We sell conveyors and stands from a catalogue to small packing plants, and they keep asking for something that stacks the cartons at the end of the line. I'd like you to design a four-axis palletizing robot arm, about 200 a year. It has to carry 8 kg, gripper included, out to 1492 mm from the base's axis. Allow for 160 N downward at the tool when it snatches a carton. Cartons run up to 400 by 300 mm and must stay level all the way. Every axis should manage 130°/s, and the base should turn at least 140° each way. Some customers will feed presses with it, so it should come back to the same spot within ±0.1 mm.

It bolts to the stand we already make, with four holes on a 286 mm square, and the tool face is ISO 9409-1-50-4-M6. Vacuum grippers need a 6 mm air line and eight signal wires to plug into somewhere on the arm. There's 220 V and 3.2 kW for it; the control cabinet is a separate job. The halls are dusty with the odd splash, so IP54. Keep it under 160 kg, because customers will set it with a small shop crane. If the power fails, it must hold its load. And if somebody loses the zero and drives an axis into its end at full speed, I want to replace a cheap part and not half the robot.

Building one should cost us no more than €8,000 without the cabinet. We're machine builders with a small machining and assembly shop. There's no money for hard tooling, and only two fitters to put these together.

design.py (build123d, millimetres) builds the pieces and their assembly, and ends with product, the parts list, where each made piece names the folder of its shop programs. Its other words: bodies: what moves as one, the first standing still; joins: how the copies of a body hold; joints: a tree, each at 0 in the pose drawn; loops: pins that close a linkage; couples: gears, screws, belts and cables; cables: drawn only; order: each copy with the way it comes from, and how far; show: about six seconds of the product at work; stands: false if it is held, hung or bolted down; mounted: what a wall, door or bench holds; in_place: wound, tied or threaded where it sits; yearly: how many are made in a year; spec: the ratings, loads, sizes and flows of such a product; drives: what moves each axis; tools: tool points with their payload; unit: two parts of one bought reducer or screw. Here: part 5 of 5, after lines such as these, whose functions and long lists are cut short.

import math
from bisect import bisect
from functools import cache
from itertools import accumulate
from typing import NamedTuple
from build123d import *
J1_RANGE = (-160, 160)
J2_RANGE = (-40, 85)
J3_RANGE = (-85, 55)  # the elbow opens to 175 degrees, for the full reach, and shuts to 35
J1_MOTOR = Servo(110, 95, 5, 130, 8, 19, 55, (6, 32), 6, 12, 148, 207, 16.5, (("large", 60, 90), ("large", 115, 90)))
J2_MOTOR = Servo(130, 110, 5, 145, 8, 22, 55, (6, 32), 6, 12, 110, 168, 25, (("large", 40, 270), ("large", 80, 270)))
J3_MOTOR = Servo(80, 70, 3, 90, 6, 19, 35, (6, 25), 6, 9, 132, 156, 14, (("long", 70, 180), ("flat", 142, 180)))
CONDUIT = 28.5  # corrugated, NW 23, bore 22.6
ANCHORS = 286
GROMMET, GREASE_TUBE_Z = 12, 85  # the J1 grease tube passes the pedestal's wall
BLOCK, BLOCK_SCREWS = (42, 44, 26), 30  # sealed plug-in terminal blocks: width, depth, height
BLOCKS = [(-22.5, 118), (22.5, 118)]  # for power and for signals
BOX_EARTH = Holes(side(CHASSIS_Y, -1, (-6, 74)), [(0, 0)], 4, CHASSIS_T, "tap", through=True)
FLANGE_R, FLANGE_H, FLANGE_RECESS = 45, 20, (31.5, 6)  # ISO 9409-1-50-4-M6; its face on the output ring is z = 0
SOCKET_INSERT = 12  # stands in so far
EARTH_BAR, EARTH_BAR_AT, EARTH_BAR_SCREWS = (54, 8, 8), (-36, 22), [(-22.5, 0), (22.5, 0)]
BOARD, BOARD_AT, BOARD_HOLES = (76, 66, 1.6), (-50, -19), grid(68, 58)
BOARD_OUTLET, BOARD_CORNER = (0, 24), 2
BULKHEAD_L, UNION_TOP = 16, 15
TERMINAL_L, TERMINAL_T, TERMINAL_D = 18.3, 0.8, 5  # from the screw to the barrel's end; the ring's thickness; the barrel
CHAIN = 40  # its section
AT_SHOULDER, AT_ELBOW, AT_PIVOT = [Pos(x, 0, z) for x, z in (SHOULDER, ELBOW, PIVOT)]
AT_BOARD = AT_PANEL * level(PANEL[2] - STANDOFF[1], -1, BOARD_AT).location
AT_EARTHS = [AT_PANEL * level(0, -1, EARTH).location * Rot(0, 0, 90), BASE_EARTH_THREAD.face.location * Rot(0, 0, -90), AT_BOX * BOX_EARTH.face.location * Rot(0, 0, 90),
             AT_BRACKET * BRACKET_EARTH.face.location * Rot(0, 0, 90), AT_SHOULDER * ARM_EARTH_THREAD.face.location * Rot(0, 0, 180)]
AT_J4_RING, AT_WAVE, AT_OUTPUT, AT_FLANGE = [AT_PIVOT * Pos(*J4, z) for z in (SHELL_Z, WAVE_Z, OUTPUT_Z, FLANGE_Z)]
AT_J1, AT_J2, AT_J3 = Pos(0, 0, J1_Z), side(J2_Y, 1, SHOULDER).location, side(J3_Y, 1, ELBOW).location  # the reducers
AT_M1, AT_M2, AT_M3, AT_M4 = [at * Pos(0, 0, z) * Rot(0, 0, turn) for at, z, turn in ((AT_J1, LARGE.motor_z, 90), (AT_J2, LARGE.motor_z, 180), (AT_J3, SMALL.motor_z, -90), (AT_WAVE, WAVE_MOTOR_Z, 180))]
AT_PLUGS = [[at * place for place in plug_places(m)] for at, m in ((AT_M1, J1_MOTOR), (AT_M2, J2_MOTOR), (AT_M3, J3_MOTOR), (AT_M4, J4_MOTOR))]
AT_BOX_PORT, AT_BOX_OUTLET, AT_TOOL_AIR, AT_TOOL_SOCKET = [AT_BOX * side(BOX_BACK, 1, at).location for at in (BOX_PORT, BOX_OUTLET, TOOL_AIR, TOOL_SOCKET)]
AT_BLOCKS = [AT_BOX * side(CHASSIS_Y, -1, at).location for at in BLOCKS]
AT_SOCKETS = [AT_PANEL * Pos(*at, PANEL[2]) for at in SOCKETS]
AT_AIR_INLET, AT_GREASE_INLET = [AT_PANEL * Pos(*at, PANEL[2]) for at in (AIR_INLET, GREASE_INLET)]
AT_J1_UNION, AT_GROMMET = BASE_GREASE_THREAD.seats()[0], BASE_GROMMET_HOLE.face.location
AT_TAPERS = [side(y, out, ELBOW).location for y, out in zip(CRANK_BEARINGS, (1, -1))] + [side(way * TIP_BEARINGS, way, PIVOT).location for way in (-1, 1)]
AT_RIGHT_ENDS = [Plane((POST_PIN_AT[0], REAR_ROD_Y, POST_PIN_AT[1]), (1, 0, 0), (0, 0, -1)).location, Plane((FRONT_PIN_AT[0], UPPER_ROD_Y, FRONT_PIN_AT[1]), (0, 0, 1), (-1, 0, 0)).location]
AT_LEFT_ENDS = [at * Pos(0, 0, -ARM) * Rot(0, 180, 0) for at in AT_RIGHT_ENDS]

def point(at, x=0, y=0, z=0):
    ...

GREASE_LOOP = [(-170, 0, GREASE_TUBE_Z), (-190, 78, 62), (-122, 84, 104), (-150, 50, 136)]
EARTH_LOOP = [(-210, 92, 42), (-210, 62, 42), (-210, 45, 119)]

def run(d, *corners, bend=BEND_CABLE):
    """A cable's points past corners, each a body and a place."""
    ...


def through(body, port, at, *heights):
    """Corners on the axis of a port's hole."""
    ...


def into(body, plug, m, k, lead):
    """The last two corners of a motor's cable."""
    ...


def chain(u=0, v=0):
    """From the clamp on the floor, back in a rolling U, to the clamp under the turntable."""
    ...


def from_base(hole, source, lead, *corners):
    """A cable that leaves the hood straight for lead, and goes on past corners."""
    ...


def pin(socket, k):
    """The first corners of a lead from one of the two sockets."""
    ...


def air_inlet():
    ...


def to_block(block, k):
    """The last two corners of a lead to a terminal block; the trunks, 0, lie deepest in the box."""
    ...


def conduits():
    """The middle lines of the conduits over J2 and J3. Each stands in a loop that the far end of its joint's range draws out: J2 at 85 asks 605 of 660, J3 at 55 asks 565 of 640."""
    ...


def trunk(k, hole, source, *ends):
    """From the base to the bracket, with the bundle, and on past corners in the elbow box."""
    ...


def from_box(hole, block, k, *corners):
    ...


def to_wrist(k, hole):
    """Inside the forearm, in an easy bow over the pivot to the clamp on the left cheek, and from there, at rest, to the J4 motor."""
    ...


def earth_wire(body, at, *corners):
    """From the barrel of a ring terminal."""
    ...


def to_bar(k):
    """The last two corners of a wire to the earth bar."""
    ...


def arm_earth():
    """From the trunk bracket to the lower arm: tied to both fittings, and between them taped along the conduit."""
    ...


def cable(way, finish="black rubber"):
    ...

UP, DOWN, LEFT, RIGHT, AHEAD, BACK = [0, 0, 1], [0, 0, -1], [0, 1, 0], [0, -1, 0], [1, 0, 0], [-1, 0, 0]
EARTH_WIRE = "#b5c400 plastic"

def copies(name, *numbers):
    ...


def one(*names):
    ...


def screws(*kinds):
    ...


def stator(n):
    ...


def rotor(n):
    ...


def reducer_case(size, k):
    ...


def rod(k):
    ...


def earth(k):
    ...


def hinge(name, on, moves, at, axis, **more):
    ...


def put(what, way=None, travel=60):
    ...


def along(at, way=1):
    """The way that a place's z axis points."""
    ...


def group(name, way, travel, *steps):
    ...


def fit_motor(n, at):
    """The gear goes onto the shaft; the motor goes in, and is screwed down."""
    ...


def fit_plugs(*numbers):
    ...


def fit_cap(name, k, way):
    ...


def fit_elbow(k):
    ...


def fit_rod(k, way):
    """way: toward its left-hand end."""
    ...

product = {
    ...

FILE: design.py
    "bodies": {
        "base": one("Base", "Large reducer carrier"),
        "turntable": one("Turntable", "V-ring", "Cable hood", "Hood gasket", "Anchor post", "J1 motor plate", "J2 motor adapter", "Input seal 35", "Input seal 40", "J1 plate O-ring", "J2 adapter O-ring", "Post pin", "Round nut", "Pin spacer", "Right-hand ball", "Seven-way plug", "Trunk bracket")
        + ["Harness clamp-2"] + one("Conduit fitting", "Conduit nut", "Lead insert", "Cable tie") + earth(4) + stator(1) + stator(2) + reducer_case("Large", 1) + reducer_case("Large", 2) + copies("Large case O-ring", 1, 2) + copies("Grease plug", 1, 2) + copies("Small dowel", 2, 3)
        + screws("J1 case", "J2 case", "J1 motor", "J2 motor", "J1 plate", "Hood", "Upper clamp", "Bracket") + copies("Post screw", 1, 2, 3, 4),
        "lower arm": one("Lower arm", "Shoulder cap", "Shoulder cap O-ring", "Small reducer carrier", "Small dowel", "Stub axle", "Shim", "End plate", "End plate screw", "J2 stop pin", "J2 stop sleeve", "Stop screw", "Stop sleeve")
        + ["Large reducer carrier-2", "Large dowel-2", "Cable tie-2"] + earth(5) + copies("Carrier O-ring", 2, 3) + copies("Grease plug", 3, 4, 5)
        + copies("Bearing cone", 1, 2) + copies("Conduit elbow", 1, 2) + copies("Lead insert", 2, 3) + screws("J2 carrier", "J3 carrier"),
        "forearm": one("Forearm", "J3 motor adapter", "Box chassis", "Box cover", "Box frame", "Box gasket", "Tool socket", "Blind plug", "Four-way plug") + ["Input seal 35-2", "Air union-2", "Conduit elbow-3", "Conduit nut-2", "Lead insert-4"] + earth(3) + stator(3) + reducer_case("Small", 1)
        + copies("Small case O-ring", 1, 2) + copies("Grease plug", 6, 7) + copies("Bearing cup", 3, 4) + copies("Bearing seal", 2, 3) + copies("Clinch nut", 1, 2, 3, 4) + copies("Terminal block", 1, 2) + copies("Bulkhead nut", 2, 3)
        + copies("Two-way plug", 1, 2) + screws("J3 case", "J3 motor", "J3 adapter", "Chassis", "Block", "Cover"),
        "crank": one("Bell crank", "Crank buffer", "Crank cap", "Crank cap O-ring", "Bearing seal", "Rear crank pin", "Front crank pin", "Left-hand ball") + ["Right-hand ball-2"] + copies("Bearing cup", 1, 2) + copies("Pin spacer", 2, 3) + copies("Pin washer", 1, 2) + copies("Pin nut", 1, 2),
        "rear rod": rod(1),
        "upper rod": rod(2),
        "wrist": one("Wrist housing", "Wrist shaft", "Wrist spacer", "Wrist sleeve", "Cone spacer", "Wrist pin", "J4 ring", "J4 motor plate", "J4 plate O-ring", "Circular spline", "Ring zero block", "Zero block screw", "Lead clamp") + ["Left-hand ball-2", "Pin spacer-4"]
        + stator(4) + copies("Bearing cone", 3, 4) + copies("Wrist cap", 1, 2) + copies("Wrist cap O-ring", 1, 2) + screws("J4 case", "J4 motor", "J4 ring", "Wrist shaft", "Lead clamp"),
        "flange": one("Flexspline", "Output ring", "Tool flange", "Output zero block", "Flange zero block") + copies("Zero block screw", 2, 3) + screws("Output", "Flange"),
        **{f"rotor {n}": rotor(n) for n in (1, 2, 3, 4)},
    },
    "joins": [[f"{hand}-hand stud-{k}", f"Rod tube-{k}", "weld"] for hand in ("Right", "Left") for k in (1, 2)] + [["Box frame-1", "Box cover-1", "weld"]] + [[copy, f"{seat}-1", "press"] for seat, pressed in {
        "Base": one("Large dowel", "Tube grommet"), "Turntable": copies("Small dowel", 2, 3) + one("V-ring"), "Cable hood": one("Seven-way plug"), "J1 motor plate": one("Input seal 35"), "J2 motor adapter": one("Input seal 40"), "J3 motor adapter": ["Input seal 35-2"],
        "Lower arm": ["Shoulder cap O-ring-1", "Large dowel-2", "Small dowel-1"], "J1 stop pin": one("J1 stop sleeve"), "J2 stop pin": one("J2 stop sleeve"), "Bell crank": one("Crank cap O-ring", "Bearing seal", "Crank buffer") + copies("Bearing cup", 1, 2),
        "Forearm": copies("Bearing cup", 3, 4) + copies("Bearing seal", 2, 3) + copies("Two-way plug", 1, 2) + one("Blind plug"), "Wrist housing": copies("Wrist cap O-ring", 1, 2) + one("Wrist shaft", "Wrist sleeve"),
        "Stub axle": copies("Bearing cone", 1, 2), "Wrist shaft": copies("Bearing cone", 3, 4),
        "Box frame": copies("Clinch nut", 1, 2, 3, 4), "Box chassis": one("Four-way plug"), "Conduit fitting": one("Lead insert"), "Connector plate": copies("Standoff", 1, 2, 3, 4)}.items() for copy in pressed]
    + [[f"{cap} cap O-ring-{k}", f"{cap} cap-{k}", "press"] for cap, k in (("Shoulder", 1), ("Crank", 1), ("Wrist", 1), ("Wrist", 2))] + [["Union stopper-1", "Grease union-2", "press"]]
    + [[f"Lead insert-{k + 1}", f"Conduit elbow-{k}", "press"] for k in (1, 2, 3)] + [["Cable tie-1", "Conduit fitting-1", "tie"], ["Cable tie-2", "Conduit elbow-1", "tie"]],
    "joints": [
        hinge("J1", "base", "turntable", AT_J1, UP, range=list(J1_RANGE)),
        hinge("J2", "turntable", "lower arm", AT_J2, LEFT, range=list(J2_RANGE)),
        # J2 and J3 share a limit: the controller keeps the forearm between 35 degrees above level and 70 below, and at 35.5 above the crank's buffer stops it. So J3 opens fully only from J2 = 50 on.
        hinge("J3", "lower arm", "forearm", AT_J3, LEFT, range=list(J3_RANGE)),
        hinge("J4", "wrist", "flange", AT_WAVE, UP, range=[-360, 360]),
        hinge("crank", "lower arm", "crank", AT_TAPERS[0], LEFT),
        hinge("wrist pivot", "forearm", "wrist", AT_PIVOT, LEFT),
        hinge("rear rod", "turntable", "rear rod", AT_RIGHT_ENDS[0], LEFT),
        hinge("upper rod", "crank", "upper rod", AT_RIGHT_ENDS[1], LEFT),
        *[hinge(f"rotor {n}", on, f"rotor {n}", at, along(at)) for n, on, at in ((1, "turntable", AT_M1), (2, "turntable", AT_M2), (3, "forearm", AT_M3), (4, "wrist", AT_M4))],
    ],
    "loops": [{"between": pair, "at": list(point(at)), "axis": LEFT} for pair, at in zip((["rear rod", "crank"], ["upper rod", "wrist"]), AT_LEFT_ENDS)],
    "couples": [{"follows": f"rotor {n}", "drive": f"J{n}", "ratio": ratio, "between": [rotor(n)[2], output], "unit": True}
                for n, ratio, output in ((1, -121, "Large reducer carrier-1"), (2, 121, "Large reducer carrier-2"), (3, -81, "Small reducer carrier-1"), (4, -80, "Flexspline-1"))],
    "drives": [{"joint": f"J{n}", "by": one(f"J{n} motor stator", f"J{n} motor rotor"), "rated": rated, "peak": peak, "speed": speed, "brake": True}
               for n, rated, peak, speed in ((1, 385, 1000, 150), (2, 412, 1000, 148), (3, 155, 460, 195), (4, 34, 74, 265))],
    "tools": [{"on": "Tool flange-1", "at": list(point(AT_FLANGE, z=-FLANGE_H)), "payload_kg": 8}],
    # The controller's cabinet is left out. It takes 220 V, 3.2 kVA, and its two-channel stop circuit cuts the drives and drops the brakes.
    # Its breaker and fuses guard the rails, and each drive limits its motor's current and trips on overload. The cells have a fuse on their board.
    # Earth: the earth bar joins the socket's earth, the connector plate, the base and the earth cores of the three power cables; a core bonds each motor and its link.
    #   The elbow box has a wire and a screw of its own, and so has the lower arm, from the turntable's trunk bracket. All lie on bare metal.
    # Rails: four servo drives, 220 V three-phase, to the power socket (J1 and J2 on its six 40 A poles, J3 and J4 on six of its 16 A poles); 24 V 3 A for the brakes, on its eight 10 A poles;
    #   5 V 1 A for the encoders and 24 V 2 A for the tool, to the signal socket; 3.6 V from the battery board keeps the turn counts.
    # J1 motor (6 A, 18 A peak) and brake (0.8 A): drive 1 and its brake output, the first cable (4 x 1.5 + 2 x 0.5 mm2); its encoder: drive 1's serial input, the second.
    # J2 motor (7.5 A, 22 A peak) and brake (0.9 A): drive 2, the third cable (4 x 1.5 + 2 x 0.5 mm2); its encoder: the fourth.
    # J3 motor (4.2 A, 13 A peak), J4 motor (2.8 A) and their brakes (0.5 A each): drives 3 and 4, the power trunk (8 x 0.75 + 4 x 0.34 mm2) to the elbow box, then a cable each.
    #   Drive 4 gives no more than the motor's rated 2.8 A, which after the gear's losses is the gear's peak of 74 Nm; the brake slips at 104 Nm, under its momentary limit of 127.
    # J3 and J4 encoders and the tool's signals: the signal trunk to the elbow box, then a cable each. Air, 6 bar: a 6 mm tube from the base to the elbow box.
    # The leads are threaded down through the hood with their crimp contacts bare, which then click into the sockets' inserts.
    "cables": [
        cable(from_base(1, pin(0, 0), 52, *into("turntable", AT_PLUGS[0], J1_MOTOR, 0, 40))),
        cable(from_base(2, pin(1, 0), 70, *into("turntable", AT_PLUGS[0], J1_MOTOR, 1, 50))),
        cable(from_base(5, pin(0, 1), 28, ("turntable", (-30, 78, 316)), *into("turntable", AT_PLUGS[1], J2_MOTOR, 0, 60))),
        cable(from_base(4, pin(1, 1), 22, ("turntable", (-20, 88, 304)), *into("turntable", AT_PLUGS[1], J2_MOTOR, 1, 65))),
        cable(trunk(0, 0, pin(0, 2), *to_block(0, 0))),
        cable(trunk(1, 3, pin(1, 2), *to_block(1, 0))),
        cable(trunk(2, 6, air_inlet(), *through("forearm", AT_TOOL_AIR, (0, 0), -38, -BULKHEAD_L)), "blue plastic"),
        cable(from_box(1, 0, 1, *into("forearm", AT_PLUGS[2], J3_MOTOR, 0, 39))),
        cable(from_box(2, 1, 1, ("forearm", point(AT_ELBOW, -17, 68, 59)), ("forearm", point(AT_ELBOW, -17, 110, 46)), ("forearm", point(AT_ELBOW, -17, 174, 46)), *into("forearm", AT_PLUGS[2], J3_MOTOR, 1, 10))),
        cable(to_wrist(0, 0)),
        cable(to_wrist(1, 3)),
        cable((4, run(4, *through("forearm", AT_TOOL_SOCKET, (0, 0), -BULKHEAD_L, -32), ("forearm", point(AT_BLOCKS[1], 6, -BLOCK[2] / 2, 24))))),
        cable((4, run(4, *through("base", AT_BOARD, BOARD_OUTLET, BOARD[2] + 7, 45), *through("base", AT_SOCKETS[1], (-22, -10), -52, -SOCKET_INSERT)))),
        cable(earth_wire("base", AT_EARTHS[0], ("base", point(AT_EARTHS[0], TERMINAL_L + 12, 0, EARTH_BAR[2] + 18)), *to_bar(0)), EARTH_WIRE),
        cable(earth_wire("base", AT_EARTHS[1], *[("base", at) for at in EARTH_LOOP], *to_bar(1)), EARTH_WIRE),
        cable((3, run(3, *to_bar(5)[::-1], *through("base", AT_SOCKETS[0], (-22, -10), -30, -SOCKET_INSERT))), EARTH_WIRE),
        cable(arm_earth(), EARTH_WIRE),
        cable(earth_wire("forearm", AT_EARTHS[2], ("forearm", point(AT_BLOCKS[0], BOX_EARTH.face.origin.X - BLOCKS[0][0], -BLOCK[2] / 2, TERMINAL_D / 2))), EARTH_WIRE),
        cable((CHAIN, chain()), "black plastic"),  # the energy chain, drawn as a round sleeve
        *[cable((CONDUIT, middle), "black plastic") for middle in conduits()],
        cable((6, run(6, ("base", point(AT_J1_UNION, z=UNION_TOP)), ("base", (0, 0, GREASE_TUBE_Z)), ("base", point(AT_GROMMET)), *[("base", at) for at in GREASE_LOOP], ("base", point(AT_GREASE_INLET, z=-BULKHEAD_L)), bend=4.2)), "white plastic"),  # J1's grease
    ],
    "order": [
        put("Base-1"), put(one("Large dowel", "J1 stop pin"), UP, 100), put("J1 stop sleeve-1", UP, 100),
        put("Grease union-1", DOWN, 160), put("Tube grommet-1", BACK, 200), put("Chain liner-1", UP, 220), put("Harness clamp-1", UP, 220), put(screws("Clamp"), UP, 220),
        *group("turntable", UP, 120, put("Turntable-1"), put("V-ring-1", DOWN, 80), put("Harness clamp-2", DOWN), put(screws("Upper clamp"), DOWN, 80),
               *group("J1 reducer", DOWN, 80, put(reducer_case("Large", 1) + ["Large reducer carrier-1"]), put("Large case O-ring-1", UP), put("Carrier O-ring-1", DOWN)), put(screws("J1 case"), DOWN),
               *group("J2 reducer", RIGHT, 80, put(reducer_case("Large", 2) + ["Large reducer carrier-2"]), put("Large case O-ring-2", LEFT)), put(screws("J2 case"), RIGHT),
               *fit_plugs(1, 2), put(copies("Small dowel", 2, 3), UP)),
        put(screws("J1 carrier"), DOWN, 180),
        *group("J1 plate", UP, 40, put("J1 motor plate-1"), put("Input seal 35-1", UP), put("J1 plate O-ring-1", DOWN)), put(screws("J1 plate"), UP), *fit_motor(1, AT_M1),
        *group("J2 adapter", LEFT, 40, put("J2 motor adapter-1"), put("Input seal 40-1", LEFT, 80), put("J2 adapter O-ring-1", RIGHT)), *fit_motor(2, AT_M2),
        put("Carrier O-ring-2", RIGHT),
        *group("lower arm", RIGHT, 80, put("Lower arm-1"), put(["Large dowel-2"] + one("Small dowel", "Stop sleeve", "J2 stop pin"), LEFT), put(one("Stop screw", "J2 stop sleeve"), LEFT, 100), *fit_elbow(1), *fit_elbow(2),
               *fit_plugs(3, 4, 5), *[put(copy, LEFT) for copy in earth(5)]),
        put(screws("J2 carrier"), RIGHT, 90), *fit_cap("Shoulder", 1, RIGHT),

        *group("forearm", LEFT, 80, put("Forearm-1"),
               *group("J3 reducer", RIGHT, 80, put(reducer_case("Small", 1) + ["Small reducer carrier-1"]), put("Small case O-ring-1", LEFT), put("Carrier O-ring-3", RIGHT)), put(screws("J3 case"), RIGHT),
               *group("J3 adapter", LEFT, 40, put("J3 motor adapter-1"), put("Input seal 35-2", LEFT), put("Small case O-ring-2", RIGHT)), put(screws("J3 adapter"), LEFT), *fit_motor(3, AT_M3),
               *fit_plugs(6, 7), put(copies("Two-way plug", 1, 2) + one("Blind plug"), LEFT),
               *[put(copy, RIGHT) for copy in ("Bearing cup-3", "Bearing cone-3", "Bearing seal-2", "Wrist spacer-1")], *[put(copy, LEFT) for copy in ("Cone spacer-1", "Bearing cup-4", "Bearing cone-4", "Bearing seal-3")]),
        put("Stub axle-1", RIGHT), put(screws("J3 carrier"), RIGHT, 100),
        *group("wrist", AHEAD, 100, put("Wrist housing-1"),
               *group("J4 drive", DOWN, 260, put("J4 ring-1"), put(one("Circular spline", "Flexspline"), UP), put("J4 plate O-ring-1", UP), put("J4 motor plate-1", UP), put(screws("J4 case"), UP), *fit_motor(4, AT_M4)),
               put(screws("J4 ring"), DOWN), put("Output ring-1", DOWN), put(screws("Output"), DOWN), put("Tool flange-1", DOWN), put(screws("Flange"), DOWN),
               put(one("Ring zero block", "Output zero block", "Flange zero block"), AHEAD), put(copies("Zero block screw", 1, 2, 3), AHEAD)),
        put("Wrist sleeve-1", LEFT), put("Wrist shaft-1", RIGHT, 140), put(screws("Wrist shaft"), LEFT), *fit_cap("Wrist", 1, RIGHT), *fit_cap("Wrist", 2, LEFT), put("Lead clamp-1", LEFT), put(screws("Lead clamp"), LEFT),
        put("Box chassis-1", UP, 40), put(screws("Chassis"), UP, 170), *fit_elbow(3), put(["Four-way plug-1", "Air union-2", "Tool socket-1"], LEFT, 30), put(["Conduit nut-2"] + copies("Bulkhead nut", 2, 3), RIGHT),
        *[put(copy, RIGHT) for copy in earth(3)], put(copies("Terminal block", 1, 2), RIGHT), put(screws("Block"), LEFT), put("Box gasket-1", RIGHT),
        *group("box hood", RIGHT, 60, put("Box frame-1"), put(copies("Clinch nut", 1, 2, 3, 4), RIGHT, 20), put("Box cover-1", RIGHT)), put(screws("Cover"), LEFT),
        *group("crank", RIGHT, 130, put("Bell crank-1"), put("Crank buffer-1", LEFT), put("Bearing cup-1", LEFT), put("Bearing cone-1", LEFT), put("Bearing seal-1", LEFT), put("Bearing cup-2", RIGHT)),
        *[put(copy, RIGHT) for copy in ["Bearing cone-2"] + one("Shim", "End plate", "End plate screw")], *fit_cap("Crank", 1, RIGHT),
        put("Anchor post-1", UP), put(copies("Post screw", 1, 2, 3, 4), UP),
        *group("rear rod", BACK, 80, *fit_rod(1, UP)), put(copies("Pin spacer", 1, 2), BACK), put(one("Post pin", "Rear crank pin"), RIGHT, 90), put("Round nut-1", LEFT, 8),
        *group("upper rod", UP, 80, *fit_rod(2, AHEAD)), put(copies("Pin spacer", 3, 4), UP), put(one("Wrist pin", "Front crank pin"), RIGHT, 110), put(copies("Pin washer", 1, 2), LEFT, 20), put(copies("Pin nut", 1, 2), LEFT, 18),
        *group("bracket", UP, 40, put("Trunk bracket-1"), put("Conduit fitting-1", UP), put("Conduit nut-1", DOWN, 20), put("Lead insert-1", DOWN, 20), *[put(copy, AHEAD) for copy in earth(4)]), put(screws("Bracket"), UP),
        put(copies("Cable tie", 1, 2)) | {"in_place": "tied"},
        put("Hood gasket-1", UP, 20), *group("hood", UP, 40, put("Cable hood-1"), put("Seven-way plug-1", UP)), put(screws("Hood"), UP, 80),
        *[put(copy, BACK) for copy in earth(2)], put("Plate gasket-1", BACK),
        *group("connector plate", BACK, 80, put("Connector plate-1"), put(copies("Standoff", 1, 2, 3, 4) + copies("Socket gasket", 1, 2), BACK), put(one("Power socket", "Signal socket", "Air union") + ["Grease union-2"], BACK), put(screws("Socket") + one("Union stopper"), BACK),
               put(copies("Bulkhead nut", 1, 4), AHEAD), put(one("Earth bar", "Battery board"), AHEAD), put(screws("Board", "Earth bar"), AHEAD), *[put(copy, AHEAD) for copy in earth(1)]),
        put(screws("Panel"), BACK),
    ],
    "show": [
        {"move": {"J1": -60, "J2": 35, "J3": 15}, "seconds": 1.2}, {"move": {"J2": 10, "J3": -25}, "seconds": 0.9}, {"move": {"J1": 105, "J4": 190}, "seconds": 1.5},
        {"move": {"J2": 72, "J3": -52}, "seconds": 1}, {"move": {"J2": -18, "J3": 25}, "seconds": 1.2}, {"move": {"J1": 0, "J2": 0, "J3": 0, "J4": 0}, "seconds": 1.1}],
    "stands": False,
    "mounted": ["Base-1"],
    "spec": {"grams": 132000, "volts": 220, "watts": 3200, "ip": 54, "mates": [["Tool flange-1", "PCD 50"], ["Base-1", f"holes {ANCHORS}"]], "loads": [{"on": "Tool flange-1", "newtons": 160, "way": DOWN}]},
}
